**Kick-off: corded robotic pool cleaner**

We sell online to owners of private pools. They want a cleaner that they drop in, switch on and leave alone. Most returns in this trade come from parcel damage, leaks, and robots hauled out by the cable. We plan 20,000 a year.

**Work**
- It cleans the whole floor of a 10 x 5 m pool, 2 m deep, and the curve at the foot of the walls, in one 3-hour cycle. The upper walls are out of scope.
- It filters at least 14 m³/h, stops particles of 0.1 mm, and holds 1 kg of wet debris.
- It sinks and lands upright without help.

**Supply**
- The poolside supply is already chosen: 29 V DC, 6 A at most, with the switch and timer. It stands 3 m from the middle of a long side.
- The robot may draw 110 W in steady running.

**Environment**
- IP68 to 5 m, in chlorinated water.
- Sun and 0 to 45 °C beside the pool.

**Handling and parcel**
- At most 9 kg without cable.
- At most 480 mm long, 460 mm wide and 240 mm high without cable, so that it ships as one parcel.
- Owners lift it by hand, full of water, or drag it up by the cable. Either way it must take 160 N.
- It survives a 0.8 m drop in its carton.
- In use, a 12 mm test finger must not reach the pump's moving parts.

**Ownership**
- The filter comes out without tools.
- Wearing parts arrive by post and are changed at home with a screwdriver at most. The sealed electrics stay shut.

**Our shop**
We are an injection moulder with a small machine shop. Our moulds open straight and take two side slides at most. Assembly is by hand on simple fixtures.

The designer's answer:

**What the pool asks of the robot**

1. **Loads.** The robot weighs 8 kg, or 78 N. The 160 N lift therefore allows for about 8 litres of undrained water. At 5 m the water presses with 49 kPa. At 0.24 m/s, drag on a front of 0.41 x 0.2 m is about 0.5 x 1000 x 0.082 x 0.24² = 2.4 N, plus the cable.

2. **Pump in the middle, filter round it.** Water enters underneath, passes the filter and leaves upward, so the jet presses the robot down. A basket lifted out from above would be handier. But the motor unit and impeller already reach from 45 to 188 mm above the floor, which leaves about 50 mm under the height limit. The filter therefore wraps the motor unit and comes out below, and the owner turns the robot over. Four rubber buttons on the handles are its feet then, with the cable bent aside.

**Moving and scrubbing with one motor**

3. **One drive motor.** A second motor would steer better, but it adds 1.18 kg and, at its rated load, about 19 W. That makes 9.2 kg and 117 W, both over the limits. One motor drives the right track. The two brush rollers carry the motion across to the left track. The robot reverses at walls and turns by pulsing the pump and by the cable's drag, so its path is partly random.

4. **Torque and grip.** The gear motor gives 2 N·m at 50 rpm. Through 20 and 18 teeth the rollers turn at 56 rpm, and fin tips 42 mm from the axis travel at 0.24 m/s. The motor can push with 2 x 18/20 / 0.042 = 43 N. Grip is the real limit: about 7 N of weight in water and 5 N from the jet (3.9 kg/s x 1.3 m/s), at a friction of 0.6, give 7 N. After drag, nearly 5 N is left for the cable. The spare torque bends fins and turns gritty bearings.

5. **Tracks in place of gears.** A gear train from pulley to rollers would have to span 169 mm each way and run in sand. A toothed TPU loop, 24 mm wide with a 4 mm back, does it in one piece. It is moulded 1.5% short: 96 mm² x 28 MPa x 0.015 = 40 N of tension, with no tensioner. Rated torque makes a difference of 2 / 0.0332 = 60 N between its runs, so the slack run keeps about 10 N. At the 4 N·m peak it goes slack, and seven engaged teeth must hold. If they jump in the test, the board's current limit for this motor must come down.

6. **Rollers.** The brush fins stand 6 mm beyond the track's lugs, so soft fins carry the robot and the lugs grip only on edges. Each roller is a 56 mm PVC tube with acetal end wheels. Acetal bushes run in water on a 9.5 mm stainless tube axle. At peak torque, shared by both rollers, two runs pull with 120 + 60 = 180 N, about 20 mm from the support: 180 x 20 / 48 mm³ = 75 MPa, against a yield of about 205 MPa for 316.

**Moving water, keeping it out**

7. **Pump.** A three-blade impeller, 60 mm across, sits directly on a 2,800 rpm motor. Its lead of 54 mm and an open area of 2,900 mm² give 26 m³/h without slip, so the target needs just over half of that. The motor takes 79 W and gives 0.2 N·m x 293 rad/s = 59 W. Most of the other 20 W should leave through an aluminium end shield that passes the box's roof into the water; the motor's temperature is to be tested.

8. **One sealed box.** Both motors and the board share a PP-GF30 box. Separate housings would need more joints and wet leads. The lid lies on the box's rim from outside, so water pressure pushes it shut. Sixteen screws squeeze a 3 mm cord into a 2.3 mm groove, by 23%. Two pressure-rated lip seals in tandem guard the fast pump shaft. One plain lip seal guards the slow drive shaft.

9. **Filter.** A flat cloth over the frame would be about 0.07 m². Pleats on both sides of the motor unit give 0.5 m² of 70 micron cloth. An elastic cord in the hem grips the lid and seals against the frame. Rubber flaps over the inlets keep dirt in when the pump stops. Four drain flaps open as the robot leaves the water. Each has a stud that buttons into the frame, as a staked one couldn't be changed at home. A PP lattice keeps the cloth off the impeller.

**Surviving the owner and the parcel**

10. **Cable.** A plug must not carry 160 N. A stop moulded on the cable lies under an acetal fork, which presses on the shell's tray. The fork's two arms alone cover about 105 mm² of the stop, so the pressure is at most 1.5 MPa. The fork's screws only keep it in place.

11. **Handles.** An arc at each end stands on two feet and two posts. With 160 N at its middle, the near pair of shell screws takes 160 x (161.5 + 117) / 234 = 190 N, or 95 N each. The handle's two post screws take more: 160 x (161.5 - 87) / 45 = 265 N, or 132 N each.

12. **Drop.** The motor unit weighs about 3.3 kg, of which the motors are 2.4 kg. At an assumed 50 g it presses with 1,620 N on four posts of about 58 mm² each, or 7 MPa. The rib that ties each post to the wall, 4 x 22.5 mm, bears more: 405 N x 8.5 mm / 338 mm³ = 10 MPa. The unit rests on top of the posts, so a flat drop doesn't load its screws.

13. **Trim.** Closed-cell foam lies over the drive motor and over the driven pulley. It lifts the centre of buoyancy and levels the robot. A float on the cable carries the cable's first length.

**Making 20,000 a year**

- Shell, cover, handles and side plates are ASA, for sun. The shaded frame and bottom lid are ABS. Wheels, bushes and latches are acetal.
- All of these are injection moulded. The housings are drafted, with walls of 2.5 to 3.5 mm, which draft thins to 1.5 mm at the frame's upper edge. The frame, bottom lid and guard use two slides each, the motor box one.
- A handle is hollow, so it is moulded as two halves and welded. Its foot collars would undercut the bar and are welded on.
- The brush is six strips per roller, from a straight-opening mould, buttoned into drilled holes.
- Inlet flaps are die cut. Drain flaps are moulded in TPE, in one with their studs. The long filter panel is laser cut, which seals its edges. Roller tubes and axles are sawn, the end shield is turned, and the hex pin that couples motor and pulley is cold headed.
- Bought: both motors, seals, bearings, cable with plug and socket, cords and screws.

**Cable and leads**

The 15 m cable has 1.5 mm² cores, about 0.35 ohm out and back. At 3.5 A it loses 1.2 V, which leaves 27.8 V for 24 V motors. Inside, three short leads join socket, board and motors, each with a different plug.

**Assembly and service**

1. Fit latches and drain flaps to the frame.
2. Build the motor unit on the bench, leak test it, and screw it to the frame's posts.
3. Fit hex pin, pulleys and guide wheels. Lay the rollers in a fixture, lever on the tracks, push in the bushes, and close each side with its plate.
4. Add the guard, the foam, and the shell with its handles.
5. Plug in the cable, slide in its fork, and fit cover and float.
6. Snap in the bottom lid with the bag.

The owner pulls two latches to take out the filter. Brush strips pull off in place. For a track or a drain flap, the guard and one side plate come off with a slim screwdriver. Its blade must be about 120 mm long, to pass the trim float 7.5 mm beside two of the screws. The shell's edge hangs 26 mm below the track's top at the pulley, so the loop has to be worked out under it. A drain flap, 28 mm across, pulls out through the loop, which leaves 44 mm of height there. The motor box stays shut.

**Check against the brief**

The three seals that this list asks for before release are not yet in the model: it still has the unsealed frame gap and plug's hatch, and the plain drive seal.

- Whole floor in 3 hours: 0.297 m x 0.24 m/s sweeps 50 m² about 15 times over. Coverage with this steering, and the curve at the walls, are to be tested.
- Reach: met. The far corner needs 3 + 7.1 + 2 = 12.1 m of 15 m.
- 14 m³/h: to be tested.
- 0.1 mm particles: met for the water that passes the 70 micron cloth. A 0.4 mm gap between frame and shell lets some water bypass it, and so does the plug's hatch in the shell, past the cable's sleeve; how much is to be tested. For that water the target is missed, as both ways pass 0.1 mm particles. Before release the frame's walls must end lower and press into a soft foam strip inside the shell, whose screws must bear its pressure, and a foam pad under the top cover, slit for the cable, must close the hatch. Both have to be worked out first. The walls' upper edge is down to 1.5 mm thick and climbs about 50 mm from the corners to the middle of the sides, so the shell needs a seat that keeps the strip over it. The hatch's slot ends 0.6 mm behind the cable's sleeve and 2 mm before the tray's wall, so the pad has no rim to press on there until slot, sleeve and cover are changed together.
- 1 kg of debris: to be tested. There are only about 2 litres under the pleats, so leafy pools need more emptying.
- 29 V and 110 W: 79 + 19 = 98 W at both motors' rated torques, without the board's losses. The impeller's real torque isn't known, so the draw is to be measured; above 110 W the board must slow the pump. Drive peaks reach 120 W briefly, within the supply's 174 W.
- IP68 at 5 m: to be tested. The plain drive seal works at 0.49 bar, near its usual 0.5 bar limit, so a pressure-rated one must replace it before release. The pump seals will wear.
- Sun, chlorine, 0 to 45 °C: materials chosen for it, except that chlorine attacks acetal; ageing to be tested. If the acetal fails, wheels, bushes, latches and the cable's fork need another plastic.
- Mass: met, 8 kg of 9 kg.
- Size: met, 422 x 412 x 216 mm within 480 x 460 x 240 mm, the height over the cable's sleeve.
- 160 N on handle and cable: 1.5 MPa under the fork and 132 N on a post's screw. The screws' hold in the plastic must be worked out; whole load path to be tested.
- Sinks upright: to be tested.
- 0.8 m drop: to be tested. An upside-down drop pulls on the unit's screws, with 405 N each at 50 g, and their grip in the ABS must be calculated. The carton, whose padding must keep to 50 g, isn't in the model yet.
- Test finger: met in use, with grille gaps of about 8 mm. With the filter off, the owner must unplug first. That is easily forgotten, so the guard's cells are 8 mm too; cells of 12 mm, as wide as the finger, would be no safe barrier. With bars of 2.5 mm the small cells leave 58% of the area open, where 12 mm cells would leave 68%, and the flow is to be tested with them.
- Filter without tools: only two latches hold it, but their release is to be tested. Each must bend out 2 mm, and the track stands just 2 mm behind it; if it gets in the way, the barbs must be shorter.
- Wearing parts at home: met for filter and brushes, and for the inlet flaps, which are staked to the bottom lid and so arrive with a new lid. To be tested for tracks and bushes, which come out under the shell's edge while the rollers are loose, and for drain flaps, which button out behind the same side plate. Missed for the shaft seals, which need a workshop. For worn seals we must post the whole closed motor unit in exchange, which costs far more than a seal; changing it with a screwdriver is to be tested.
- 20,000 a year: tooling suits it; hand assembly time is to be tested.

design.py (build123d, millimetres) builds the pieces and their assembly, and ends with product, the parts list, where each made piece names the folder of its shop programs. Its other words: bodies: what moves as one, the first standing still; joins: how the copies of a body hold; joints: a tree, each at 0 in the pose drawn; flexible: thin and springy; couples: gears, screws, belts and cables; rolls: how it runs on the floor; cables: drawn only; order: each copy with the way it comes from, and how far; show: about six seconds of the product at work; along: threaded on before the wire is fixed; limbs: a latch, tab or flap that bends as part of its piece; yearly: how many are made in a year; spec: the ratings, loads, sizes and flows of such a product; drives: what moves each axis. Part 1 of 3:

FILE: design.py
"""Corded robotic pool cleaner with two brush rollers, two tracks, a sealed motor unit and a filter bag."""

import math
from bisect import bisect
from functools import cache
from itertools import accumulate

from build123d import *

# X is travel, Y is across, Z is up; the floor is at the tips of the brush fins.

DRAFT = 1  # degrees, on bosses and ribs
DEEP_DRAFT = 0.6  # degrees, on tall walls and in bores
WALL = 3
THIN = 2.5
WALL_ROOT, THIN_ROOT, RIB_ROOT, SEAT_ROOT = 1.5, 1.2, 0.7, 0.5  # radii of inside corners: thick walls, thin walls, ribs, and where another piece sits close

# Thread-forming screws: shank, pilot hole, clearance hole, boss, well for the head
SCREW_D, PILOT, CLEAR, BOSS, WELL = 3.9, 3.1, 4.5, 8.5, 9.5
SMALL_D, SMALL_PILOT, SMALL_CLEAR, SMALL_BOSS = 2.9, 2.3, 3.4, 6.5

# Shell. Its skin is a cubic spline surface; each row is a quarter ring of control points (x, y, z),
# from the middle of an end round the corner to the middle of a side.
SKIN = {
    "rim": [(200, 0, 34), (200, 60, 34), (200, 120, 34), (200, 168, 34), (200, 190, 34), (200, 200, 34), (189, 201, 34), (145, 204, 34), (98, 207, 34), (48, 209, 34), (0, 209, 34)],
    "seam": [(199, 0, 50), (199, 60, 50), (199, 120, 50), (199, 168, 50), (199, 190, 50), (199, 199, 50), (188, 200, 52), (145, 203, 68), (98, 205, 86), (48, 206, 106), (0, 206, 116)],
    "skirt": [(196, 0, 70), (196, 60, 70), (196, 120, 70), (196, 167, 70), (196, 188, 68), (195, 197, 67), (185, 198, 71), (143, 201, 85), (97, 202, 101), (48, 203, 118), (0, 203, 128)],
    "shoulder": [(185, 0, 87), (185, 60, 87), (185, 120, 87), (185, 164, 86), (185, 184, 83), (184, 194, 81), (176, 197, 83), (139, 199, 95), (95, 200, 109), (47, 201, 127), (0, 201, 135)],
    "deck": [(175, 0, 90), (175, 59, 90), (175, 118, 90), (173, 159, 90), (170, 177, 89), (166, 187, 89), (159, 190, 91), (132, 192, 98), (93, 194, 113), (46, 197, 133), (0, 198, 141)],
    "before crease": [(170, 0, 91), (170, 58, 91), (167, 115, 91), (160, 152, 92), (153, 170, 93), (148, 180, 93), (139, 184, 96), (121, 187, 101), (90, 191, 116), (45, 195, 138), (0, 196, 146)],
    "crease": [(167, 0, 91), (167, 58, 91), (164, 114, 92), (157, 150, 93), (151, 168, 94), (145, 178, 94), (137, 182, 97), (119, 185, 102), (88, 189, 120), (44, 193, 143), (0, 194, 151)],
    "after crease": [(164, 0, 96), (164, 57, 96), (161, 113, 97), (154, 149, 99), (148, 166, 99), (143, 176, 100), (135, 180, 104), (117, 183, 110), (86, 187, 127), (43, 191, 149), (0, 192, 157)],
    "low hood": [(146, 0, 120), (145, 55, 120), (141, 108, 121), (136, 143, 122), (131, 162, 123), (126, 173, 125), (118, 177, 128), (103, 180, 133), (77, 184, 145), (40, 187, 161), (0, 188, 167)],
    "high hood": [(126, 0, 144), (124, 50, 145), (118, 100, 149), (110, 133, 151), (105, 154, 151), (100, 167, 150), (93, 172, 152), (82, 176, 156), (62, 178, 164), (34, 180, 174), (0, 181, 178)],
    "before scoop": [(112, 0, 157), (107, 45, 160), (93, 90, 167), (82, 120, 172), (78, 142, 173), (74, 157, 170), (69, 164, 170), (60, 167, 173), (47, 169, 177), (26, 170, 181), (0, 170, 183)],
    "scoop foot": [(107, 0, 162), (102, 43, 165), (87, 86, 171), (74, 115, 176), (69, 136, 177), (65, 149, 177), (60, 155, 177), (53, 158, 179), (41, 159, 182), (23, 160, 185), (0, 160, 185)],
    "scoop top": [(103, 0, 185), (98, 41, 186), (83, 82, 187), (69, 110, 187), (63, 130, 184), (59, 142, 183), (54, 147, 183), (47, 150, 184), (36, 151, 186), (20, 152, 187), (0, 152, 187)],
    "crown": [(89, 0, 193), (85, 36, 193), (72, 71, 193), (59, 95, 193), (52, 111, 191), (46, 120, 190), (40, 125, 190), (33, 128, 191), (24, 130, 192), (13, 131, 192), (0, 131, 192)],
    "under cover": [(61, 0, 201), (58, 25, 201), (51, 48, 201), (42, 62, 201), (35, 70, 201), (29, 76, 201), (23, 80, 201), (17, 83, 201), (12, 84, 201), (6, 86, 201), (0, 86, 201)],
}
SKIN_RINGS = 48
SEAM = [(0, 115), (43, 107), (75, 94), (120, 76), (158, 61), (202, 44)]  # (x, z) of the arch between shell and side plate
SEAM_GAP = 0.5
NOTCH_X, NOTCH_Y, NOTCH_R = 174.5, 189, 20  # the opening over each roller
SHELL_SCREW_X, SHELL_SCREW_Y, SHELL_SEAT_Z = 117, 164, 122
TRAY_Z = 195  # floor of the recess for the cover
DUCT_D, DUCT_LOW, DUCT_HIGH = 63, 168, 203  # shroud round the impeller
HATCH_X, HATCH_Y, HATCH_SLOT, HATCH_END = 38, (42, 75), 16.5, 96.5  # lets two fingers reach the plug's retainer
ANCHOR_X, ANCHOR_Y, ANCHOR_T, ANCHOR_SCREW, STOP_D, STOP_H = 28, (70, 93), 4, (22, 80.5), 24, 7  # a fork under the tray takes the cable's pull

# Top cover
COVER_A, COVER_B, COVER_RIM_Z, COVER_CROWN = 70, 98, 198.5, 10.5
COVER_SCREW_X = 50
GRILLE_D, GRILLE_RING_D, GRILLE_HUB_D, GRILLE_SPOKES, GRILLE_Z, GRILLE_BAR = 57, 40, 6, 12, 199, 1.4
CABLE_D, CABLE_Y, CABLE_BEND_R, CABLE_LEAN, CABLE_RUN = 13, 74, 40, 26, 46  # it bends over the plug and runs straight through its guard
CABLE_NOTCH_Y, CABLE_LIP, SLEEVE_D = 80, 3, 15
CABLE_WAY = (112, 275)  # (y, z) between guard and float

# Handles: an arc in plan, split on a plane that falls toward the feet
HANDLE_R, HANDLE_X, HANDLE_Z, HANDLE_SLOPE = 164, 161.5, 198, 0.44
HANDLE_ROWS = [(0, 22, 24), (8.5, 22, 24), (17, 23, 24), (25.5, 24, 24), (34, 25, 24), (42.5, 25, 24), (51, 26, 25), (59.5, 28, 26), (68, 30, 27)]  # angle, width, height
HANDLE_FOOT, HANDLE_POST = (87, 138), (132, 95)
FOOT_SEAT_Z, POST_SEAT_Z = 153, 121  # where the spigots stand in the shell
POST_D = 17
HANDLE_STEP, HANDLE_STEP_X = 1.1, 104  # the tongue's height, and where it ends
COLLAR_A, COLLAR_B, COLLAR_TURN, COLLAR_T, COLLAR_GAP = 20, 15.5, -50, 2, 0.05
BUTTON, BUTTON_A, BUTTON_B, BUTTON_Z, BUTTON_STEM = (145.5, 71), 8, 6.5, 213, 6
SLOT_W, SLOT_ANGLE, SLOT_PITCH = 3.5, 7.5, 8.5

# Float on the cable
FLOAT_D, FLOAT_L, FLOAT_AT, FLOAT_LEAN, FLOAT_TURN = 72, 140, (0, 101, 392), 6.5, -80
FLOAT_RIB_X, SNAP_X = 32, (-60, -21, 21, 60)
SNAP_W, SNAP_IN, SNAP_Z, SNAP_BITE, SHUT_OFF = 4, 4.8, 3.5, 0.7, 3  # each snap is moulded through a window in the skin
SILL_DEPTH, LINTEL_DEPTH = 1.4, 6.3  # where the skin ends at a catch's window, behind the seam; each leaves a land of about 1 mm
FLOAT_GRIP = CABLE_D - 0.8  # the cradles squeeze the jacket

# Side plates
PLATE_ROWS = [(20, 195, 195.5), (40, 199, 198.8), (60, 199, 201.8), (80, 199, 204), (100, 199, 205.3), (120, 199, 205.8)]  # z, half length, half width
PLATE_LOW, PLATE_CORNER, PLATE_RIB_Z = 24, 10, 7
BRACE_Y = 190  # top of the ribs that hold the pulley's bearing square against the track's pull
ARCH_A, ARCH_B, ARCH_Z, ARCH_Y, ARCH_TILT = 96, 54, 14, 192.4, 8.5  # the shallow arch pressed into each plate

# Rollers and tracks. The robot rides on the fins, which stand 6 mm beyond the lugs; the tracks carry the drive, and grip only on the edge of a step.
ROLLER_X, ROLLER_Z = 169, 42
BRUSH_D, BRUSH_L, BRUSH_BACK, BRUSH_ROWS, FIN_ROOT, FIN_TIP = 84, 297, 3, 24, 2.8, 1
BRUSH_STRIPS, BRUSH_SEAM = 6, 0.6
BRUSH_STUDS, BRUSH_STUD_D, BRUSH_STUD_PITCH, BRUSH_STUD_SHIFT = 6, 4, 48, 4  # each strip is buttoned on, fits one way only, and is changed in place
TABS, TAB_GAP, BLADES, BLADE_GAP = 27, 3.5, 9, 1.5  # rows of short tabs and of long blades take turns
TUBE_D, TUBE_WALL, TUBE_L, KEY_W, KEY_L = 56, 3, 310, 8, 14
TUBE_PAD_W, TUBE_PAD_H = 4, 1  # the tube's end stands on pads, clear of the rounded corners of its groove
TRACK_Y, TRACK_W, TRACK_T, TRACK_TEETH, TOOTH_H, LUG_H = 160, 24, 4, 90, 3, 4
TRACK_STRETCH = 0.015  # the loop is this much shorter than its way, which gives it about 40 N of tension
WHEEL_TEETH, WHEEL_FLANGE_D, WHEEL_FLANGE_W = 18, 62, 10
WHEEL_SPIGOT_L, BUSH_D, BUSH_L, BUSH_FLANGE_D, BUSH_FLANGE_T = 28, 16, 16, 60, 1.8
AXLE_D, AXLE_WALL, AXLE_Y, AXLE_FLOAT, AXLE_CHAMFER = 9.525, 0.9, 196, 0.3, 0.4  # 3/8 inch tube, in blind sockets of both side plates
WHEEL_SPOKES, FLOOD_R, FLOOD_D = 6, 16.5, 7  # holes between the spokes let the tube flood
GRIP = 3  # length of a press fit, which is moulded without draft
RUN, END_FLOAT = 0.3, 0.7  # play of the water-lubricated plain bearings: across, and at each end of a roller
BUSH_KEY_W, BUSH_KEY_H = 4, 3  # lugs that turn a bush with its wheel
PULLEY_Z, PULLEY_TEETH, PULLEY_SPOKES, JOURNAL_D, INNER_JOURNAL_D = 102, 20, 5, 14, 22
GUIDE_X, GUIDE_Z, GUIDE_D, PIN_D = 66, 88, 32, 13
HEX, HEX_L, HEX_Y, HEX_HEAD, HEX_HEAD_H, HEX_CHAMFER, HEX_PLAY = 7.94, 19, -133, 14, 8, 0.8, 0.04  # a 5/16 inch shank in the motor, a wide head in the pulley

# Frame
FRAME_X, FRAME_Y, FRAME_WALL, FRAME_LOW, FRAME_SPLIT, FRAME_HIGH, FRAME_CORNER = 123, 155.5, 3.5, 19, 56, 190, 6
UNDER_SHELL = 0.4  # the gap over the walls, through which water would pass the bag by
PLATE_PINS = [(side * x, z) for side in (1, -1) for x, z in ((GUIDE_X, GUIDE_Z), (100, ROLLER_Z))]
PIN_END, PIN_SEAT = TRACK_Y + TRACK_W + 0.5, 6  # a side plate's spigot stands on a step this deep in the pin
POST_X, POST_Y, UNIT_PILOT_D, UNIT_PILOT_H = 52.5, 143.5, 6.6, 1.2  # one post has a pilot that sets the drive shaft in line with the pulley
DRAIN_X, DRAIN_D, DRAIN_FLAP_D, DRAIN_FLAP_T, DRAIN_STUD_D, PEG_D, FLAP_T = 72, 22, 28, 0.8, 4, 4, 1.5
LATCH_X, LATCH_Z, LATCH_W, LATCH_T, LATCH_PAD, LATCH_BITE, LATCH_PLAY = 13, 50, 44, 2, 0.5, 2, 0.4

# Sealed motor unit
BOX_X, BOX_Y, BOX_R, BOX_WALL = 40, 133, 6, 3.5  # the room at the rim
BOX_RIM, BOX_ROOF, BOX_LOW_ROOF, BOX_STEP_Y = 66, 146, 128.5, 41
FLANGE_X, FLANGE_Y, FLANGE_T, LID_FLANGE_T, LID_FLOOR = 58, 151, 4, 4, 48.5
CORD_D, CORD_OUT, GROOVE_W, GROOVE_H = 3, 7, 4, 2.3  # gland for a 3 mm O-ring cord
SIDE_SCREWS = [(side * 53, y) for side in (1, -1) for y in range(-120, 121, 48)]
END_SCREWS = [(side * 36, end * 146) for side in (1, -1) for end in (1, -1)]
LID_SCREWS = SIDE_SCREWS + END_SCREWS
PROP_X, PROP_TOP, PROP_T = (34, 55.5), 173, 1.2  # ribs that carry the guard's walls when a full bag presses on them; at the drive end the trim float does
LID_CORNER = [(FLANGE_X, 134), (51, 136.5), (45.5, 142), (43, FLANGE_Y), (29, FLANGE_Y), (25, 145)]  # passes the frame's posts and latch screws, so the lid comes off from below
DRIVE_D, DRIVE_L, DRIVE_FLANGE, DRIVE_HOLES, DRIVE_PILOT_D, DRIVE_SHAFT_D, DRIVE_Y = 57, 94, 60, 24, 18, 12, -132
DRIVE_BOSS_Y, DRIVE_FLANGE_T, DRIVE_RIB_X = -145, 10, 18
SHOULDER_D, SHOULDER_L, SHOULDER_M, SHOULDER_THREAD, SHOULDER_NECK, WASHER_T = 6, 10, 5, 9.5, 2.4, 1.6  # ISO 7379 screws carry the drive motor as dowels, and tighten on its flange
DRIVE_SCREW_Y = DRIVE_Y - SHOULDER_L + WASHER_T
SCREW_CORD, SCREW_GLAND_D, SCREW_GLAND_H = 2, 9, 2.7  # an O-ring seals on each ground shoulder
SEAL_D, SEAL_W = 22, 7  # DIN 3760 lip seals and 608 bearings share these sizes
PUMP_D, PUMP_WALL, PUMP_L, PUMP_CAP, PUMP_SHAFT_D, PUMP_BOLT_X, PUMP_BOLT_PAD, HOLDER_R, HOLDER_TURN = 63, 3, 84, 16, 8, 24.5, 2, 44, 45
# The pump's end shield passes through the roof and gives the motor's heat to the water. Its heights count from the rim of the can.
SHIELD_SPIGOT, SHIELD_T, SHIELD_H, SHIELD_NECK_D, SHIELD_LAND_D, SHIELD_EDGE = 3, 5, 22, 34, 18, 0.5
SHIELD_M, SHIELD_PITCH, SHIELD_THREAD_Z, SHIELD_RELIEF_D, SHIELD_RELIEF_W = 32, 1.5, 13.2, 29.7, 2.65
SHIELD_CORD, SHIELD_GLAND_D, SHIELD_GLAND_Z, SHIELD_GLAND_W, SHIELD_COLLAR = 2, 31.1, 6.5, 2.65, 9  # for an O-ring 30 x 2
BEARING_SEAT_D, WAVE_H, TAP_DRILL, PUMP_PEG_D = 21.99, 1.2, 3.3, 3  # the upper 608 is pressed in; the tail one floats on a wave washer
ANVIL_D = 14  # a hole in the brush cap, through which an anvil backs the shaft while the upper 608 is pressed on
PUMP_Z, BEARING_FLOOR, SEAL_FLOOR = BOX_ROOF - SHIELD_T, SEAL_W - SHIELD_SPIGOT, SHIELD_H - 2 * SEAL_W - SHIELD_EDGE
IMPELLER_D, IMPELLER_Z, IMPELLER_H, IMPELLER_HUB_D, IMPELLER_BLADES, BLADE_ARC, BLADE_LEAD, BLADE_SHUT = 60, 170, 18, 15, 3, 84, 54, 3.5
INSERT_D, INSERT_L, STUD_D, STUD_L = 9, IMPELLER_H, 6, 14
TAIL_BEARING_Z = -PUMP_L - 4
SOCKET_Z, SOCKET_HEX, PLUG_L, PLUG_KEY, RETAINER_D = BOX_LOW_ROOF + BOX_WALL, 32, 26, 3, 32
BOARD_W, BOARD_L, BOARD_T, BOARD_Y, BOARD_Z, BOARD_HOLE_X, BOARD_HOLE_Y = 72, 78, 1.6, 87, 108, 31, 33
# Supply, pump and drive each have a plug of another kind, XT30, JST VH and JST XH: x, y and pitch on the board
PLUGS = {"J1": (-20, -30, 5), "J2": (-4, -30, 3.96), "J3": (22, -30, 2.5)}
BOARD_R, VOLTS = 3, 29
BOX_LID_RIBS = (44, 76, 108)
SACHET, SACHET_Y = (44, 60, 25), -88
TRIM_X, TRIM_Y, TRIM_LOW, TRIM_END, SADDLE_DRAFT = 58.5, (-152, -38), 84, 133, 3.5  # foam over the drive motor, which brings the buoyancy above the centre of mass
SIDE_FLOAT_X, SIDE_FLOAT_Y, SIDE_FLOAT_LOW, SIDE_FLOAT_ARCH = 95, (157, 187), 110, 43  # more foam over the driven pulley, so that it weighs about 7 N under water

# Motor guard, bottom lid and bag
GUARD_X, GUARD_Y, GUARD_LOW, CELL, CELL_PITCH = 62, 148, 41, 8, 10.5  # the cells stop a 12 mm test finger when the filter is off
GUARD_TOP = [(145, 173.5), (100, 185), (55, 190.5)]  # (y, z): the side walls rise to the shell, and keep the bag from the impeller
GUARD_CELLS, GUARD_SIDE_CELLS = (10, 25), (27,) * 12 + (21,)
LID_LOW, LID_RIB_X, STAKE_D, STAKE_H = FRAME_LOW - THIN, 32, 7, 1
HEM_X, HEM_Y, HEM_R, HEM_H, HEM_BEAD, HEM_CORD_D, HEM_CHANNEL = 115.5, 148, 1.2, 13, 1.8, 6, 4.4  # the channel lies between the lid's upstand and the frame
INLET_X, INLET_W, INLET_L, INLET_Z, FLAP_PEG_X, FLAP_PEG_PITCH = 83, 26, 200, 28, 58, 60
BAG_T, BAG_X, BAG_SADDLE, PLEAT = 0.5, HEM_X + HEM_CHANNEL / 2, 37.5, 7.3
BAG_FOLDS = (124, 62, 138, 62, 144, 62, 160)  # heights of crests and valleys from the outside in, which give 0.5 square metres of cloth
HOOP_X, HOOP_Y, HOOP_D, HOOP_R, HOOP_SEAT, HOOP_SPRING = BAG_X - 2.5 * PLEAT, 132, 3, 20, 14, 5  # each leg is bent so many degrees further than it sits


SIDES = (1, -1)
BASE = (Align.CENTER, Align.CENTER, Align.MIN)


def lean(height, draft=DRAFT):
    return abs(height) * math.tan(math.radians(draft))


def corners(x, y, z=0):
    return [(sx * x, sy * y, z) for sx in SIDES for sy in SIDES]


def pair(x, y, z=0):
    return [(x, y, z), (x, -y, z)]


def cone(d, height, mode=Mode.ADD, draft=DRAFT):
    """A boss or hole at the current locations: d across where it starts, narrowing over its height (downward if negative)."""
    Cone(d / 2, d / 2 - lean(height, draft), abs(height), rotation=(180 * (height < 0), 0, 0), align=BASE, mode=mode)


def rod(d, height, mode=Mode.ADD):
    """The same without draft, for short holes and seats."""
    Cylinder(d / 2, abs(height), rotation=(180 * (height < 0), 0, 0), align=BASE, mode=mode)


def pilot(d, depth):
    """A cored hole for a thread-forming screw, a little wider than d at its mouth."""
    cone(d + 0.12, depth, Mode.SUBTRACT, DEEP_DRAFT)


def slab(*rows, at=(0, 0)):
    """A body through rounded rectangles (z, half length, half width, corner radius), straight from one to the next."""
    with BuildPart() as body:
        for z, x, y, r in rows:
            with BuildSketch(Plane.XY.offset(z)):
                with Locations(at):
                    RectangleRounded(2 * x, 2 * y, r)
        loft(ruled=True)
    return body.part


def oval(*rows, at=(0, 0), turn=0):
    """A body through ellipses (z, half axis in x, half axis in y), straight from one to the next."""
    with BuildPart() as body:
        for z, a, b in rows:
            with BuildSketch(Plane.XY.offset(z)):
                with Locations(at):
                    Ellipse(a, b, rotation=turn)
        loft(ruled=True)
    return body.part


def turned(*outline):
    """A body of revolution about Z through (radius, z) or (radius, z, corner radius)."""
    with BuildPart() as body:
        with BuildSketch(Plane.XZ) as section:
            with BuildLine():
                Polyline(*[p[:2] for p in outline], close=True)
            make_face()
            for r, z, round_off in (p for p in outline if len(p) > 2):
                fillet(section.vertices().sort_by_distance((r, z, 0))[0], round_off)
        revolve(axis=Axis.Z)
    return body.part


def inside_corners(part, where=lambda point: True):
    """The edges along which two faces meet in a sharp inside corner, chosen by where their middles lie."""
    sides = {}
    for face in part.faces():
        for edge in face.edges():
            sides.setdefault(edge, []).append((face, edge))

    def sharp(edge, face, other):
        middle = edge @ 0.5
        return where(middle) and face.normal_at(middle).cross(other.normal_at(middle)).dot(edge % 0.5) < -0.4

    return [edge for edge, both in sides.items() if len(both) == 2 and sharp(both[0][1], both[0][0], both[1][0])]


def roots(part, z):
    """The inside corners that lie at that height."""
    return inside_corners(part, lambda point: abs(point.Z - z) < 0.01)


# ---------------------------------------------------------------- shell, cover, handles


def full_ring(quarter):
    half = [Vector(x, y, z) for x, y, z in quarter] + [Vector(-x, y, z) for x, y, z in quarter[-2:0:-1]]
    return half + [Vector(-p.X, -p.Y, p.Z) for p in half]


@cache
def skin(inset=0.0):
    """The solid under the shell's outer surface, or under one that lies inset below it."""
    net = [full_ring(quarter) for quarter in SKIN.values()]
    last, count = len(net) - 1, len(net[0])

    def moved(i, j):
        point = net[i][j]
        around = (net[i][(j + 1) % count] - point).normalized() + (point - net[i][j - 1]).normalized()
        upward = sum(((net[k + 1][j] - net[k][j]).normalized() for k in (i - 1, i) if 0 <= k < last), Vector())
        inside = point - around.cross(upward).normalized() * inset
        return inside if 0 < i < last else Vector(inside.X, inside.Y, point.Z - inset)

    knots = [0] * 3 + list(range(last - 1)) + [last - 2] * 3
    ribs = [Edge.make_bspline([moved(i, j) for i in range(last + 1)], knots, 3) for j in range(count)]
    curves = [rib.geom_adaptor() for rib in ribs]

    def ring(t):
        return [Vector(curve.Value(t)) for curve in curves]

    # The loft runs through evenly spaced rings, which keeps it fair.
    fine = [ring(k / 10) for k in range(10 * (last - 2) + 1)]
    run = [0, *accumulate(sum((p - q).length for p, q in zip(a, b)) for a, b in zip(fine, fine[1:]))]
    spots = [(min(bisect(run, s), len(run) - 1) - 1, s) for s in (run[-1] * k / SKIN_RINGS for k in range(SKIN_RINGS + 1))]
    rings = [ring((k + (s - run[k]) / (run[k + 1] - run[k])) / 10) for k, s in spots]
    return Solid.make_loft([Wire([Edge.make_bspline(points, range(count + 1), 3, periodic=True)]) for points in rings])


def under_seam(drop=0.0):
    """All that lies under the arch of the side seam."""
    arch = [(-x, z - drop) for x, z in SEAM[:0:-1]] + [(x, z - drop) for x, z in SEAM]
    with BuildPart() as room:
        with BuildSketch(Plane.XZ):
            with BuildLine():
                Spline(*arch)
                Polyline(arch[-1], (arch[-1][0], 0), (arch[0][0], 0), arch[0])
            make_face()
        extrude(amount=215, both=True)
    return room.part


SOCKETS = corners(*HANDLE_FOOT, FOOT_SEAT_Z) + corners(*HANDLE_POST, POST_SEAT_Z)
WELLS = corners(SHELL_SCREW_X, SHELL_SCREW_Y, SHELL_SEAT_Z + THIN)
ANCHOR_SCREWS = [(side * ANCHOR_SCREW[0], ANCHOR_SCREW[1], TRAY_Z) for side in SIDES]
ANCHOR_Z = TRAY_Z - WALL - ANCHOR_T


def well(root, depth=30):
    """The room for a screw's head or a handle's spigot, with that radius round its floor."""
    return turned((0, 0), (WELL / 2, 0, root), (WELL / 2 + lean(depth), depth), (0, depth))


def shell_room(wall=WALL):
    """The room under the shell, less the tray and the bosses that hang into it."""
    with BuildPart() as room:
        add(skin(wall))
        add(oval((TRAY_Z - wall, COVER_A + wall, COVER_B + wall), (TRAY_Z + 15, COVER_A + wall + 1, COVER_B + wall + 1)), mode=Mode.SUBTRACT)
        with Locations(*SOCKETS, *WELLS):
            with Locations((0, 0, -wall * THIN / WALL)):
                cone(WELL + 1.4 * wall, 35, Mode.SUBTRACT, -DRAFT)
    return room.part


def shell_openings():
    """What the mould's cavity takes out of the outside: the recess for the cover, and the wells for screws and handles."""
    with BuildPart() as cuts:
        add(oval((TRAY_Z, COVER_A + 0.4, COVER_B + 0.4), (TRAY_Z + 15, COVER_A + 1, COVER_B + 1)))
        fillet(cuts.edges().group_by(Axis.Z)[0], THIN_ROOT)
        with Locations(*SOCKETS):
            add(well(SEAT_ROOT))
        with Locations(*WELLS):
            add(well(RIB_ROOT))
    return cuts.part


def roller_notches():
    with BuildPart() as cuts:
        for side in SIDES:
            add(slab((30, 41.5, NOTCH_Y + 1, NOTCH_R + 1), (100, 40, NOTCH_Y - 0.5, NOTCH_R), at=(side * (NOTCH_X + 40), 0)))
    return cuts.part


def make_shell():
    with BuildPart() as shell:
        add(skin())
        add(shell_openings(), mode=Mode.SUBTRACT)
        add(shell_room(), mode=Mode.SUBTRACT)
        fillet(inside_corners(shell.part), THIN_ROOT)
        add(under_seam(), mode=Mode.SUBTRACT)
        add(roller_notches(), mode=Mode.SUBTRACT)
        # shroud of the impeller, with a bell mouth
        r, rise, fall = DUCT_D / 2, lean(DUCT_HIGH - TRAY_Z), lean(TRAY_Z - DUCT_LOW, DEEP_DRAFT)
        with Locations((0, 0, TRAY_Z - WALL)):
            rod(DUCT_D + 2, WALL, Mode.SUBTRACT)
        add(turned((r - fall - rise, DUCT_HIGH), (r + 2.4, DUCT_HIGH), (r + 2.4 + rise, TRAY_Z), (r + 2.4 + fall, TRAY_Z - WALL), (r + 2.4, DUCT_LOW), (r, DUCT_LOW, 1)))
        with Locations((COVER_SCREW_X, 0, TRAY_Z - 1), (-COVER_SCREW_X, 0, TRAY_Z - 1)):
            cone(BOSS, -12)
            with Locations((0, 0, 1)):
                pilot(PILOT, -13)
        fillet(roots(shell.part, TRAY_Z) + roots(shell.part, TRAY_Z - WALL), WALL_ROOT)
        with BuildSketch(Plane.XY.offset(TRAY_Z)) as hatch:
            with Locations((0, HATCH_Y[0])):
                RectangleRounded(2 * HATCH_X, HATCH_Y[1] - HATCH_Y[0], 8, align=(Align.CENTER, Align.MIN))
                RectangleRounded(2 * HATCH_SLOT, HATCH_END - HATCH_Y[0], 12, align=(Align.CENTER, Align.MIN))
            fillet([hatch.vertices().sort_by_distance((side * HATCH_SLOT, HATCH_Y[1], 0))[0] for side in SIDES], 2)
        extrude(amount=-WALL, taper=2, mode=Mode.SUBTRACT)
        with Locations(*ANCHOR_SCREWS):
            rod(SMALL_CLEAR, -WALL, Mode.SUBTRACT)
        with Locations(*SOCKETS, *WELLS):
            rod(CLEAR, -WALL, Mode.SUBTRACT)
    return shell.part


def cover_dome(inset=0.0):
    """The cover's outside, or a surface inset below it: an oval dome on a short skirt."""
    a, b, foot = COVER_A - inset, COVER_B - inset, TRAY_Z - inset
    rim, crown = COVER_RIM_Z - inset * 0.8, COVER_RIM_Z + COVER_CROWN - inset
    with BuildPart() as round_dome:
        with BuildSketch(Plane.XZ) as section:
            with BuildLine():
                Polyline((0, crown), (0, foot), (a, foot), (a - lean(rim - foot, 1.5), rim))
                TangentArc((0, crown), (a - lean(rim - foot, 1.5), rim), tangent=(1, 0))
            make_face()
            fillet(section.vertices().sort_by_distance((a, rim, 0))[0], THIN_ROOT if inset else 1.5)
            if not inset:  # clears the rounded corner of the shell's tray
                Polygon((a - 0.9, foot), (a + 0.1, foot), (a + 0.1, foot + 0.4), align=None, mode=Mode.SUBTRACT)
        revolve(axis=Axis.Z)
    return round_dome.part.solid().transform_geometry(Matrix([[1, 0, 0, 0], [0, b / a, 0, 0], [0, 0, 1, 0]]))


COVER_WELLS = [(side * COVER_SCREW_X, 0, TRAY_Z + THIN) for side in SIDES]


def make_top_cover():
    r, top = GRILLE_D / 2, COVER_RIM_Z + COVER_CROWN
    with BuildPart() as room:
        add(cover_dome(THIN))
        with Locations((0, 0, GRILLE_Z)):
            cone(GRILLE_D + 4.3, 12, Mode.SUBTRACT, -DRAFT)
        with Locations(*COVER_WELLS):
            with Locations((0, 0, -THIN)):
                cone(WELL + 3.6, 12, Mode.SUBTRACT, -DRAFT)
    with BuildPart() as grille:  # dished toward its hub
        with BuildSketch(Plane.XY.offset(GRILLE_Z)):
            with PolarLocations(r / 2 + 1.5, GRILLE_SPOKES, 180 / GRILLE_SPOKES):
                Rectangle(r - 1, GRILLE_BAR)
        extrude(amount=9, taper=DEEP_DRAFT)
        add(turned((GRILLE_RING_D / 2 - GRILLE_BAR / 2, GRILLE_Z), (GRILLE_RING_D / 2 + GRILLE_BAR / 2, GRILLE_Z), (GRILLE_RING_D / 2 + 0.55, top), (GRILLE_RING_D / 2 - 0.55, top)))
        with Locations((0, 0, GRILLE_Z)):
            cone(GRILLE_HUB_D + 2, 9)
        add(turned((0, GRILLE_Z + 4), (r + 2, top - 2.3), (r + 2, top + 1), (0, top + 1)), mode=Mode.SUBTRACT)
    with BuildPart() as lip:  # raised round the cable's notch
        add(cover_dome(0.8).moved(Location((0, 0, 1.8))))
        add(cable_notch(CABLE_LIP), mode=Mode.INTERSECT)
    with BuildPart() as cover:
        add(cover_dome())
        add(lip.part)
        add(room.part, mode=Mode.SUBTRACT)
        fillet(inside_corners(cover.part, lambda point: point.Y < CABLE_Y / 2), THIN_ROOT)
        with Locations((0, 0, GRILLE_Z)):
            cone(GRILLE_D, 12, Mode.SUBTRACT, -DRAFT)
        add(grille.part)
        with Locations(*COVER_WELLS):
            add(well(RIB_ROOT), mode=Mode.SUBTRACT)
            rod(CLEAR, -THIN, Mode.SUBTRACT)
        add(cable_notch(), mode=Mode.SUBTRACT)
    return cover.part


def cable_notch(out=0.0):
    half = SLEEVE_D / 2 + 0.8 + out
    return slab((TRAY_Z - 1, half + 0.3, 20.3 + out, half), (TRAY_Z + 12, half, 20 + out, half - 0.3), at=(0, CABLE_NOTCH_Y + 20))


def make_cable_anchor():
    """A fork that slides over the cable's guard, between its stop and the tray. The pull presses it on the tray; the screws only keep it there."""
    top, fork = ANCHOR_Z + ANCHOR_T, SLEEVE_D + 0.6
    with BuildPart() as anchor:
        with BuildSketch(Plane.XY.offset(top)) as plate:
            with Locations((0, ANCHOR_Y[0])):
                Rectangle(2 * ANCHOR_X, ANCHOR_Y[1] - ANCHOR_Y[0], align=(Align.CENTER, Align.MIN))
            with Locations((0, ANCHOR_Y[0] + 5)):
                SlotOverall(50, fork, rotation=90, align=(Align.MIN, Align.CENTER), mode=Mode.SUBTRACT)
            fillet(plate.vertices().group_by(Axis.Y)[0] + plate.vertices().group_by(Axis.Y)[-1], 3)
        extrude(amount=-ANCHOR_T, taper=DRAFT)
        with Locations(*[(x, y, top) for x, y, _ in ANCHOR_SCREWS]):
            cone(SMALL_BOSS, -11)
            pilot(SMALL_PILOT, -11)
    return anchor.part


def handle_level(x):
    return HANDLE_Z - HANDLE_SLOPE * (HANDLE_X - x)


def on_handle(angle, out=0.0):
    x = HANDLE_X - HANDLE_R + (HANDLE_R + out) * math.cos(math.radians(angle))
    return Vector(x, (HANDLE_R + out) * math.sin(math.radians(angle)), handle_level(x))


HANDLE_PLANE = Plane((HANDLE_X, 0, HANDLE_Z), x_dir=(1, 0, HANDLE_SLOPE), z_dir=(-HANDLE_SLOPE, 0, 1))


@cache
def handle_bar(side, inset=0.0):
    """Half the bar, above (1) or below (-1) the split, or the room in it. Its sections stand upright, so both halves draw along Z."""
    def section(angle, width, height):
        middle, across = on_handle(angle), on_handle(angle, width / 2 - inset) - on_handle(angle)
        up, past = Vector(0, 0, side * (height / 2 - inset)), Vector(0, 0, -side)
        net = [middle + across + past, middle + across * 0.985 + up * 0.45, middle + across * 0.55 + up, middle - across * 0.55 + up, middle - across * 0.985 + up * 0.45, middle - across + past]
        net = [p + past * (inset and 0.5) if k in (0, 5) else p for k, p in enumerate(net)]
        return Wire([Edge.make_bspline(net, [0, 0, 0, 0, 1, 2, 3, 3, 3, 3], 3), Edge.make_line(net[-1], net[0])])

    rows = [(-a, w, h) for a, w, h in HANDLE_ROWS[:0:-1]] + HANDLE_ROWS
    return Solid.make_loft([section(a * (1 - inset / 200), w, h) for a, w, h in rows])


def over_shell(lift):
    return skin().moved(Location((0, 0, lift)))


def handle_slots():
    with BuildPart() as slots:
        for k in (-1, 0, 1):
            middle = on_handle(k * SLOT_PITCH)
            with BuildSketch(Plane.XY.offset(middle.Z + 6)):
                with Locations((middle.X, middle.Y)):
                    Rectangle(SLOT_W, HANDLE_R * math.radians(SLOT_ANGLE), rotation=k * SLOT_PITCH)
        extrude(amount=12, taper=DRAFT)
    return slots.part


def handle_top_body(inset=0.0):
    """The upper half with its two button bosses, solid; with an inset, the room in it."""
    with BuildPart() as body:
        add(handle_bar(1, inset))
        for x, y, _ in pair(*BUTTON):
            a, b = BUTTON_A - inset * 0.8, BUTTON_B - inset * 0.8
            add(oval((handle_level(x) + 3, a + 0.8, b + 0.8), (BUTTON_Z - inset, a, b), at=(x, y)))
    return body.part


def handle_step(play=0.0):
    """The tongue that locates the halves for welding; with play, its rebate."""
    with BuildPart() as step:
        add(handle_bar(1, THIN / 2 - play))
        split(bisect_by=HANDLE_PLANE.offset(HANDLE_STEP + play), keep=Keep.BOTTOM)
        split(bisect_by=Plane.YZ.offset(HANDLE_STEP_X - play), keep=Keep.TOP)
    return step.part


FOOT_SPIGOTS, POST_SPIGOTS = pair(*HANDLE_FOOT, FOOT_SEAT_Z), pair(*HANDLE_POST, POST_SEAT_Z)


def make_handle_top():
    with BuildPart() as reach:
        with Locations(HANDLE_PLANE):
            rod(4 * HANDLE_R, -50)
        add(handle_bar(1, THIN / 2))
    with BuildPart() as feet:  # each foot's spigot hangs from the roof of the bar, which holds it all round
        with Locations(*FOOT_SPIGOTS):
            cone(BOSS, 35, draft=-DEEP_DRAFT)
        add(reach.part, mode=Mode.INTERSECT)
    with BuildPart() as top:
        add(handle_top_body())
        add(handle_top_body(THIN), mode=Mode.SUBTRACT)
        split(bisect_by=HANDLE_PLANE, keep=Keep.TOP)
        add(handle_step(0.08), mode=Mode.SUBTRACT)
        add(over_shell(COLLAR_T + 2 * COLLAR_GAP), mode=Mode.SUBTRACT)
        add(handle_slots(), mode=Mode.SUBTRACT)
        with Locations(*pair(*BUTTON, BUTTON_Z)):
            rod(BUTTON_STEM, -THIN, Mode.SUBTRACT)
        add(feet.part)
        with Locations(*FOOT_SPIGOTS):
            pilot(PILOT, 21.5)
    return top.part


def handle_bottom_body(inset=0.0):
    """The lower half with its two posts, solid; with an inset, the room in it."""
    x, y = HANDLE_POST
    with BuildPart() as posts:
        with Locations(*pair(x, y, POST_SEAT_Z - 5)):
            cone(POST_D - 2 * inset - 1, handle_level(x) - POST_SEAT_Z + 2, draft=-DRAFT)
        add(over_shell(0.4 + 1.6 * inset), mode=Mode.SUBTRACT)
    with BuildPart() as body:
        add(handle_bar(-1, inset))
        add(over_shell(COLLAR_T + 2 * COLLAR_GAP + 1.2 * inset), mode=Mode.SUBTRACT)
        add(posts.part)
    return body.part


def make_handle_bottom():
    with BuildPart() as tongue:
        add(handle_step())
        split(bisect_by=HANDLE_PLANE.offset(-0.3), keep=Keep.TOP)
    with BuildPart() as bottom:
        add(handle_bottom_body())
        with Locations(*POST_SPIGOTS):
            cone(BOSS, 19, draft=-DRAFT)
        split(bisect_by=HANDLE_PLANE, keep=Keep.BOTTOM)
        add(tongue.part)
        add(handle_bottom_body(THIN), mode=Mode.SUBTRACT)
        with Locations(*POST_SPIGOTS):
            pilot(PILOT, 20)
        with Locations(*FOOT_SPIGOTS):
            cone(BOSS + 1.3, 20, Mode.SUBTRACT)
    return bottom.part


def collar(side):
    # The flange of a handle's foot would undercut the bar, so it is moulded apart and welded on
    at = (HANDLE_FOOT[0], side * HANDLE_FOOT[1])
    with BuildPart() as plate:
        add(oval((140, COLLAR_A + 0.5, COLLAR_B + 0.5), (190, COLLAR_A - 0.5, COLLAR_B - 0.5), at=at, turn=side * COLLAR_TURN))
        add(over_shell(COLLAR_T + COLLAR_GAP), mode=Mode.INTERSECT)
        add(over_shell(COLLAR_GAP), mode=Mode.SUBTRACT)
        with Locations((*at, FOOT_SEAT_Z)):
            cone(BOSS + 0.4, 30, Mode.SUBTRACT, -DRAFT)
    return plate.part


def make_left_collar():
    return collar(1)


def make_right_collar():
    return collar(-1)


def make_button():
    with BuildPart() as button:
        add(oval((0, BUTTON_A - 0.2, BUTTON_B - 0.2), (1.4, BUTTON_A - 0.4, BUTTON_B - 0.4), (2.2, BUTTON_A - 1.6, BUTTON_B - 1.6)))
        r = BUTTON_STEM / 2
        add(turned((0, 0), (r + 0.1, 0), (r + 0.1, -THIN), (r + 0.5, -THIN - 0.4), (r - 0.6, -THIN - 3), (0, -THIN - 3)))
    return button.part


# ---------------------------------------------------------------- float (its axis is X, it is split on Z = 0)


def egg(inset=0.0):
    with BuildPart() as body:
        with BuildSketch(Plane.XZ):
            Ellipse(FLOAT_L / 2 + 1 - inset, FLOAT_D / 2 - inset)
            Rectangle(2 * FLOAT_L, FLOAT_D, align=(Align.CENTER, Align.MIN), mode=Mode.SUBTRACT)
        revolve(axis=Axis.X)
    return body.part


def snaps(side):
    """Places on the seam, each with X along the skin's normal: hooks on one side (1), catches on the other (-1)."""
    a, b = FLOAT_L / 2 + 1, FLOAT_D / 2
    spots = [(x, side * b * math.sqrt(1 - (x / a) ** 2)) for x in SNAP_X]
    return [Plane((x, y, 0), x_dir=(x / a ** 2, y / b ** 2, 0), z_dir=(0, 0, 1)).location for x, y in spots]


def snap_post(inner, outer, low, high=FLOAT_D / 2, width=SNAP_W):
    """A post between two depths under the skin, which widens upward by the angle of a shut-off."""
    with BuildPart() as post:
        with BuildSketch(Plane.XY.offset(low)):
            with Locations((-(inner + outer) / 2, 0)):
                Rectangle(inner - outer, width)
        extrude(amount=high - low, taper=-SHUT_OFF)
    return post.part


def egg_height(place, depth, inset=0.0):
    """The height of the skin, or of a face inset under it, that far behind a place on the seam."""
    point, a, b = (place * Pos(-depth, 0, 0)).position, FLOAT_L / 2 + 1 - inset, FLOAT_D / 2 - inset
    return b * math.sqrt(1 - (point.X / a) ** 2 - (point.Y / b) ** 2)


def catch_window(place):
    """The way of the mould's blade down to a catch. The skin below it ends in a flat sill."""
    with BuildPart() as window:
        add(snap_post(SNAP_IN - 0.1, -2, SNAP_Z))
        split(bisect_by=Plane.XY.offset(egg_height(place, SILL_DEPTH)), keep=Keep.TOP)
        add(snap_post(SNAP_IN - 0.1, THIN + 0.1, SNAP_Z))
    return place * window.part


def catch_relief(place):
    """Cut from inside, so that the skin above a catch's window ends in a flat lintel."""
    return place * snap_post(LINTEL_DEPTH + 2, SNAP_IN + 0.2, egg_height(place, LINTEL_DEPTH, THIN), SNAP_Z + 1, SNAP_W + 3)


def float_windows():
    hook = snap_post(SNAP_IN, -2, -SNAP_Z)
    return [place * hook for place in snaps(1)] + [catch_window(place) for place in snaps(-1)]


def float_key(play=0.0):
    """A rib under the crown that keeps the foam from turning; with play, its slot."""
    return slab((FLOAT_D / 2 - 12 - play, 15 + play, 0.6 + play, 0.3), (FLOAT_D / 2, 15.5 + play, 0.8 + play, 0.3))


def make_float_half():
    tip, barb = -SNAP_Z - 3.5, SNAP_IN - 0.1 - SNAP_BITE
    with BuildPart() as hook:
        add(snap_post(SNAP_IN + 1.3, barb + lean(3.5, SHUT_OFF), tip, width=SNAP_W - 2 * lean(3.5, SHUT_OFF)))
        split(bisect_by=Plane((-barb, 0, -SNAP_Z - 0.6), z_dir=(-1, 0, 0.4)), keep=Keep.TOP)
    with BuildPart() as fittings:
        with Locations(*snaps(1)):
            add(hook.part)
        with Locations(*snaps(-1)):
            add(snap_post(SNAP_IN - 0.1 - lean(SNAP_Z, SHUT_OFF), 1.5, 0, SNAP_Z, SNAP_W - 2 * lean(SNAP_Z, SHUT_OFF)))
        add(egg(1), mode=Mode.INTERSECT)
    with BuildPart() as room:
        add(egg(THIN))
        with BuildSketch(Plane.XY.offset(-1)):  # cradles for the cable
            with GridLocations(2 * FLOAT_RIB_X, 0, 2, 1):
                Rectangle(1.4, FLOAT_D)
        extrude(amount=FLOAT_D / 2, taper=-DEEP_DRAFT, mode=Mode.SUBTRACT)
        add(float_key(), mode=Mode.SUBTRACT)
    with BuildPart() as half:
        add(egg())
        add(room.part, mode=Mode.SUBTRACT)
        split(bisect_by=Plane.XY, keep=Keep.TOP)
        fillet(inside_corners(half.part, lambda point: abs(point.X) > FLOAT_RIB_X - 2), RIB_ROOT)
        fillet(inside_corners(half.part), SEAT_ROOT)
        Cylinder(FLOAT_GRIP / 2, FLOAT_L + 10, rotation=(0, 90, 0), mode=Mode.SUBTRACT)
        add(fittings.part)
        add(float_windows(), mode=Mode.SUBTRACT)
        add([catch_relief(place) for place in snaps(-1)], mode=Mode.SUBTRACT)
    return half.part


def make_float_core():
    with BuildPart() as core:
        add(egg(THIN + 0.2))
        add(slab((0, FLOAT_RIB_X - 0.9, FLOAT_D, 1), (FLOAT_D / 2, FLOAT_RIB_X - 1.9, FLOAT_D, 1)), mode=Mode.INTERSECT)
        Cylinder(CABLE_D / 2 + 0.3, FLOAT_L, rotation=(0, 90, 0), mode=Mode.SUBTRACT)
        add(float_key(0.1), mode=Mode.SUBTRACT)
        with Locations(*snaps(1)[1:-1], *snaps(-1)[1:-1]):
            add(snap_post(SNAP_IN + 3, 0, -1, width=SNAP_W + 2), mode=Mode.SUBTRACT)
    return core.part


# ---------------------------------------------------------------- side plate


def outward(x, y, z, sides=SIDES):
    """Places on the sides of the robot, each with its Z pointing outward."""
    return [Plane((x, side * y, z), x_dir=(1, 0, 0), z_dir=(0, side, 0)).location for side in sides]


def plate_body(inset=0.0):
    """The outside of the left plate, or the room in it, before the seam is cut."""
    arch = Plane((0, ARCH_Y, ARCH_Z), x_dir=(1, 0, 0), z_dir=(0, math.cos(math.radians(ARCH_TILT)), -math.sin(math.radians(ARCH_TILT))))
    low = PLATE_LOW + inset
    with BuildPart() as body:
        for z, x, y in PLATE_ROWS:
            with BuildSketch(Plane.XY.offset(z)):
                with Locations((0, 150)):
                    RectangleRounded(2 * (x - inset), 2 * (y - inset - 150), PLATE_CORNER - inset)
        loft()
        with BuildSketch(Plane.YZ):  # drafted lower edge
            Polygon((90, low - 3), (NOTCH_Y + 4 - inset / 2, low + 0.2), (215, low + 22.2 + inset / 2), (215, 0), (90, 0), align=None)
        extrude(amount=210, both=True, mode=Mode.SUBTRACT)
        add(arch.location * oval((-inset, ARCH_A + inset / 2, ARCH_B + inset / 2), (5 - inset, ARCH_A + 16 + inset / 2, ARCH_B + 11 + inset / 2)), mode=Mode.SUBTRACT)
    return body.part


def gussets(reach, height, turns):
    with BuildPart() as ribs:
        for turn in turns:
            add(Rot(0, 0, turn) * slab((0, (reach - 3.9) / 2, 0.7, 0.3), (height, (reach - 3.3) / 2, 1, 0.3), at=((reach + 3.9) / 2 - 0.2, 0)))
    return ribs.part


def make_side_plate():
    thrust, pins = PIN_END + 0.5 + BUSH_FLANGE_T + END_FLOAT, [outward(x, PIN_END - PIN_SEAT, z, [1])[0] for x, z in PLATE_PINS]
    axles, bearing = [outward(side * ROLLER_X, thrust, ROLLER_Z, [1])[0] for side in SIDES], outward(0, thrust, PULLEY_Z, [1])[0]
    with BuildPart() as ribs:  # from axle to axle
        for z in (-PLATE_RIB_Z, 0, PLATE_RIB_Z):
            with Locations(*outward(0, thrust + 0.5, ROLLER_Z + z, [1])):
                add(slab((0, ROLLER_X, 0.62, 0.3), (20, ROLLER_X, 0.85, 0.3)))
        with Locations(*outward(0, BRACE_Y, GUIDE_Z, [1])):  # between the upper spigots
            add(slab((0, GUIDE_X, 0.62, 0.3), (20, GUIDE_X, 0.85, 0.3)))
        half = (PULLEY_Z - ROLLER_Z - PLATE_RIB_Z) / 2
        with Locations(*outward(0, BRACE_Y, PULLEY_Z - half, [1])):  # down from the pulley's bearing
            add(slab((0, 0.62, half, 0.3), (20, 0.85, half, 0.3)))
        add(plate_body(THIN / 2), mode=Mode.INTERSECT)
    with BuildPart() as bosses:
        with Locations(*axles):  # sockets for the axles
            cone(AXLE_D + 5, 20, draft=-DRAFT)
            with Locations((0, 0, 0.5)):
                add(gussets(12.5, 20, (90, 270)))
        with Locations(*pins):  # spigots that enter the frame's pins
            cone(BOSS, 28, draft=-DEEP_DRAFT)
            with Locations((0, 0, PIN_SEAT + RUN)):
                add(gussets(9, 22, (0, 90, 180)))
        with Locations(bearing):  # outer bearing of the pulley
            cone(JOURNAL_D + 4.4, 20, draft=-DRAFT)
        add(plate_body(THIN / 2), mode=Mode.INTERSECT)
    with BuildPart() as bores:
        r, deep = AXLE_D / 2 + 0.05, AXLE_Y - thrust
        with Locations(*axles):
            add(turned((0, 0), (r + 0.6, 0), (r + lean(deep, DEEP_DRAFT), 0.6), (r, deep), (0, deep)))
        with Locations(*pins):
            cone(PILOT + 0.12, 28, draft=DEEP_DRAFT)
        with Locations(bearing):
            cone(JOURNAL_D + RUN + 0.2, 20, draft=DEEP_DRAFT)
        add(plate_body(THIN - 0.2), mode=Mode.INTERSECT)
    with BuildPart() as plate:
        add(plate_body())
        add(under_seam(SEAM_GAP), mode=Mode.INTERSECT)
        split(bisect_by=Plane.XZ.offset(-NOTCH_Y), keep=Keep.BOTTOM)
        add(plate_body(THIN), mode=Mode.SUBTRACT)
        add(ribs.part)
        fillet(inside_corners(plate.part, lambda point: abs(point.Z - ROLLER_Z) < PLATE_RIB_Z + 1), RIB_ROOT)
        add(bosses.part)
        fillet(inside_corners(plate.part, lambda point: point.Z > GUIDE_Z - 12 and point.Y > 200), RIB_ROOT)
        add(bores.part, mode=Mode.SUBTRACT)
    return plate.part


# ---------------------------------------------------------------- tracks and rollers


def track_bends(pitch, bite=0.0):
    """The pitch line, from the middle of the lower run: for each wheel its centre, its radius (negative if the back rides on it), and the angles at which the track meets and leaves it.
    With a bite, the line lies that far into every wheel."""
    wheel, pulley, guide = WHEEL_TEETH * pitch / math.tau - bite, PULLEY_TEETH * pitch / math.tau - bite, bite - (GUIDE_D / 2 + LUG_H + TRACK_T / 2)
    wheels = [(ROLLER_X, ROLLER_Z, wheel), (GUIDE_X, GUIDE_Z, guide), (0, PULLEY_Z, pulley), (-GUIDE_X, GUIDE_Z, guide), (-ROLLER_X, ROLLER_Z, wheel)]
    leave = [math.atan2(b[1] - a[1], b[0] - a[0]) - math.acos((a[2] - b[2]) / math.dist(a[:2], b[:2])) for a, b in zip(wheels, wheels[1:] + wheels[:1])]
    return [(x, z, r, leave[k - 1], leave[k - 1] + math.copysign(1, r) * (math.copysign(1, r) * (leave[k] - leave[k - 1]) % math.tau)) for k, (x, z, r) in enumerate(wheels)]


def on_bend(bend, angle, out=0.0):
    return (bend[0] + (bend[2] + out) * math.cos(angle), bend[1] + (bend[2] + out) * math.sin(angle))


def track_stations(pitch, bite=0.0):
    """How far along the pitch line each bend begins and ends, and the whole length."""
    bends, run, spans = track_bends(pitch, bite), ROLLER_X, []
    for bend, following in zip(bends, bends[1:] + bends[:1]):
        spans.append((run, run + bend[2] * (bend[4] - bend[3])))
        run = spans[-1][1] + math.dist(on_bend(bend, bend[4]), on_bend(following, following[3]))
    return spans, run - ROLLER_X


PITCH, TRACK_BITE = 10, 0
for _ in range(20):  # the pitch at which a whole number of teeth closes the stretched loop
    PITCH = track_stations(PITCH)[1] / TRACK_TEETH
FREE_PITCH = PITCH * (1 - TRACK_STRETCH)
for _ in range(20):  # at its free length the loop lies this far into the wheels that it presses on
    TRACK_BITE += (track_stations(PITCH, TRACK_BITE)[1] - TRACK_TEETH * FREE_PITCH) / (2 * math.tau)
BENDS, SPANS = track_bends(PITCH, TRACK_BITE), track_stations(PITCH, TRACK_BITE)[0]
WHEEL_R, PULLEY_R = (teeth * PITCH / math.tau - TRACK_T / 2 for teeth in (WHEEL_TEETH, PULLEY_TEETH))

def on_track(run):
    """The place on the pitch line after that length, with Y pointing away from the wheels."""
    bend, (start, end) = next(((b, s) for b, s in zip(BENDS, SPANS) if run <= s[1]), (BENDS[-1], SPANS[-1]))
    on_arc = min(max(run, start), end)
    angle = bend[3] + (on_arc - start) / bend[2]
    x, z = on_bend(bend, angle)
    return Location((x - (run - on_arc) * math.sin(angle), z + (run - on_arc) * math.cos(angle)), math.degrees(angle) - 90)


def tooth_angle(k):
    """The angle, from +X toward +Z, at which the middle one of the track's teeth lies on wheel k."""
    middle = round(sum(SPANS[k]) / 2 / FREE_PITCH) * FREE_PITCH
    return math.degrees(BENDS[k][3] + (middle - SPANS[k][0]) / BENDS[k][2])


def track_loop(out):
    with BuildSketch() as loop:
        with BuildLine():
            for bend, following in zip(BENDS, BENDS[1:] + BENDS[:1]):
                ThreePointArc(*[on_bend(bend, angle, out) for angle in (bend[3], (bend[3] + bend[4]) / 2, bend[4])])
                Line(on_bend(bend, bend[4], out), on_bend(following, following[3], out))
        make_face()
    return loop.sketch


def make_track():
    """The loop at its free length, which is levered on over the wheels."""
    back = TRACK_T / 2
    with BuildPart() as track:
        with BuildSketch():
            add(track_loop(back))
            add(track_loop(-back), mode=Mode.SUBTRACT)
            with Locations(*[on_track(k * FREE_PITCH) for k in range(TRACK_TEETH)]):
                Polygon((2.6, -back + 0.8), (-2.6, -back + 0.8), (-1.5, -back - TOOTH_H), (1.5, -back - TOOTH_H), align=None)
            with Locations(*[on_track(k * FREE_PITCH) for k in range(0, TRACK_TEETH, 2)]):
                Polygon((-3.1, back - 0.8), (3.1, back - 0.8), (1.8, back + LUG_H), (-1.8, back + LUG_H), align=None)
        extrude(amount=TRACK_W)
    return track.part


def toothed_drum(radius, teeth, low, high):
    """A drafted drum with a groove for each tooth of the track, the first on +X."""
    with BuildPart() as drum:
        for z, less in ((low, 0), (high, lean(high - low, DEEP_DRAFT))):
            r, floor = radius - less, radius - TOOTH_H - 0.3 - less
            mouth, half = math.asin((2.9 + less) / r), 1.85 + less
            with BuildSketch(Plane.XY.offset(z)) as outline:
                with BuildLine():
                    for k in range(teeth):
                        def spot(distance, angle):
                            return (distance * math.cos(angle + k * math.tau / teeth), distance * math.sin(angle + k * math.tau / teeth))

                        Polyline(spot(r, -mouth), spot(floor, -half / floor), spot(floor, half / floor), spot(r, mouth))
                        ThreePointArc(spot(r, mouth), spot(r, math.pi / teeth), spot(r, math.tau / teeth - mouth))
                make_face()
                fillet(outline.vertices(), RIB_ROOT)
        loft(ruled=True)
    return drum.part


def spoke_pockets(count, hub, rim, low, high, thick=1.5):
    """The rooms between a wheel's spokes, from the radius of its hub to that of its rim, rounded at every corner."""
    with BuildPart() as pockets:
        with BuildSketch(Plane.XY.offset(high)) as mouths:
            Circle(rim)
            Circle(hub, mode=Mode.SUBTRACT)
            with PolarLocations(rim / 2 + 1, count, 180 / count):
                Rectangle(rim, thick, mode=Mode.SUBTRACT)
            fillet(mouths.vertices(), WALL_ROOT)
        extrude(amount=low - high, taper=DEEP_DRAFT)
        fillet(pockets.edges().group_by(Axis.Z)[0], THIN_ROOT - 0.2)
    return pockets.part


def spokes(count, inner, outer, low, high, thick=2):
    with BuildPart() as ribs:
        with BuildSketch(Plane.XY.offset(low)):
            with PolarLocations((inner + outer) / 2, count, 180 / count):
                Rectangle(outer - inner, thick)
        extrude(amount=high - low, taper=DEEP_DRAFT)
    return ribs.part


WEB_Z = TUBE_L / 2 + TUBE_PAD_H - TRACK_Y  # end wheels and pulleys have Z = 0 at the track's inner edge, guides at its middle
WHEEL_END = TRACK_W + 1


def make_end_wheel():
    spigot, flange, web = TUBE_D / 2 - TUBE_WALL - 0.1, WHEEL_FLANGE_D / 2, WEB_Z + THIN
    tip, lip, hub, rim = WEB_Z - WHEEL_SPIGOT_L, web - WHEEL_FLANGE_W + 0.5, BUSH_D / 2 + 2.4, WHEEL_R - TOOTH_H - 2.3
    with BuildPart() as wheel:
        add(turned((0, WEB_Z), (spigot - 2.6, WEB_Z, THIN_ROOT), (spigot - 2.2, tip), (spigot - 0.9, tip), (spigot - 0.3, tip + 1), (spigot, WEB_Z, TUBE_PAD_H), (TUBE_D / 2 + 0.3, WEB_Z, TUBE_PAD_H), (TUBE_D / 2 + 0.5, lip), (flange - 0.2, lip, 2), (flange, web, 2), (0, web)))
        add(toothed_drum(WHEEL_R, WHEEL_TEETH, web, WHEEL_END))
        fillet(roots(wheel.part, web), SEAT_ROOT)
        add(spoke_pockets(WHEEL_SPOKES, hub, rim, web, WHEEL_END), mode=Mode.SUBTRACT)
        with BuildSketch(Plane.XY.offset(WEB_Z + 1)):  # two cored keys for the tube
            with GridLocations(2 * spigot + TUBE_WALL - 0.5, KEY_W - 1.86, 2, 2):
                Rectangle(TUBE_WALL + 1.5, 1.8)
        extrude(amount=KEY_W / 2 - KEY_L - TUBE_PAD_H - 1, taper=DEEP_DRAFT)
        with BuildSketch(Plane.XY.offset(WEB_Z - TUBE_PAD_H)):
            with PolarLocations(spigot + TUBE_WALL / 2 + 0.2, WHEEL_SPOKES, 180 / WHEEL_SPOKES):
                Rectangle(TUBE_WALL + 1.5, TUBE_PAD_W)
        extrude(amount=TUBE_PAD_H + 1)
        seat = BUSH_D / 2
        add(turned((0, web), (seat - lean(WHEEL_END - web, DEEP_DRAFT), web, THIN_ROOT), (seat, WHEEL_END - 0.5), (seat + 0.5, WHEEL_END), (0, WHEEL_END)), mode=Mode.SUBTRACT)
        with Locations((0, 0, WHEEL_END - BUSH_KEY_H)):
            Box(BUSH_D + 7, BUSH_KEY_W + 0.2, BUSH_KEY_H, align=BASE, mode=Mode.SUBTRACT)
        with Locations((0, 0, WEB_Z)):
            cone(AXLE_D + 3, THIN, Mode.SUBTRACT, 20)  # leads the axle to the bush
            with PolarLocations(FLOOD_R, WHEEL_SPOKES):
                rod(FLOOD_D, THIN, Mode.SUBTRACT)
    return wheel.part
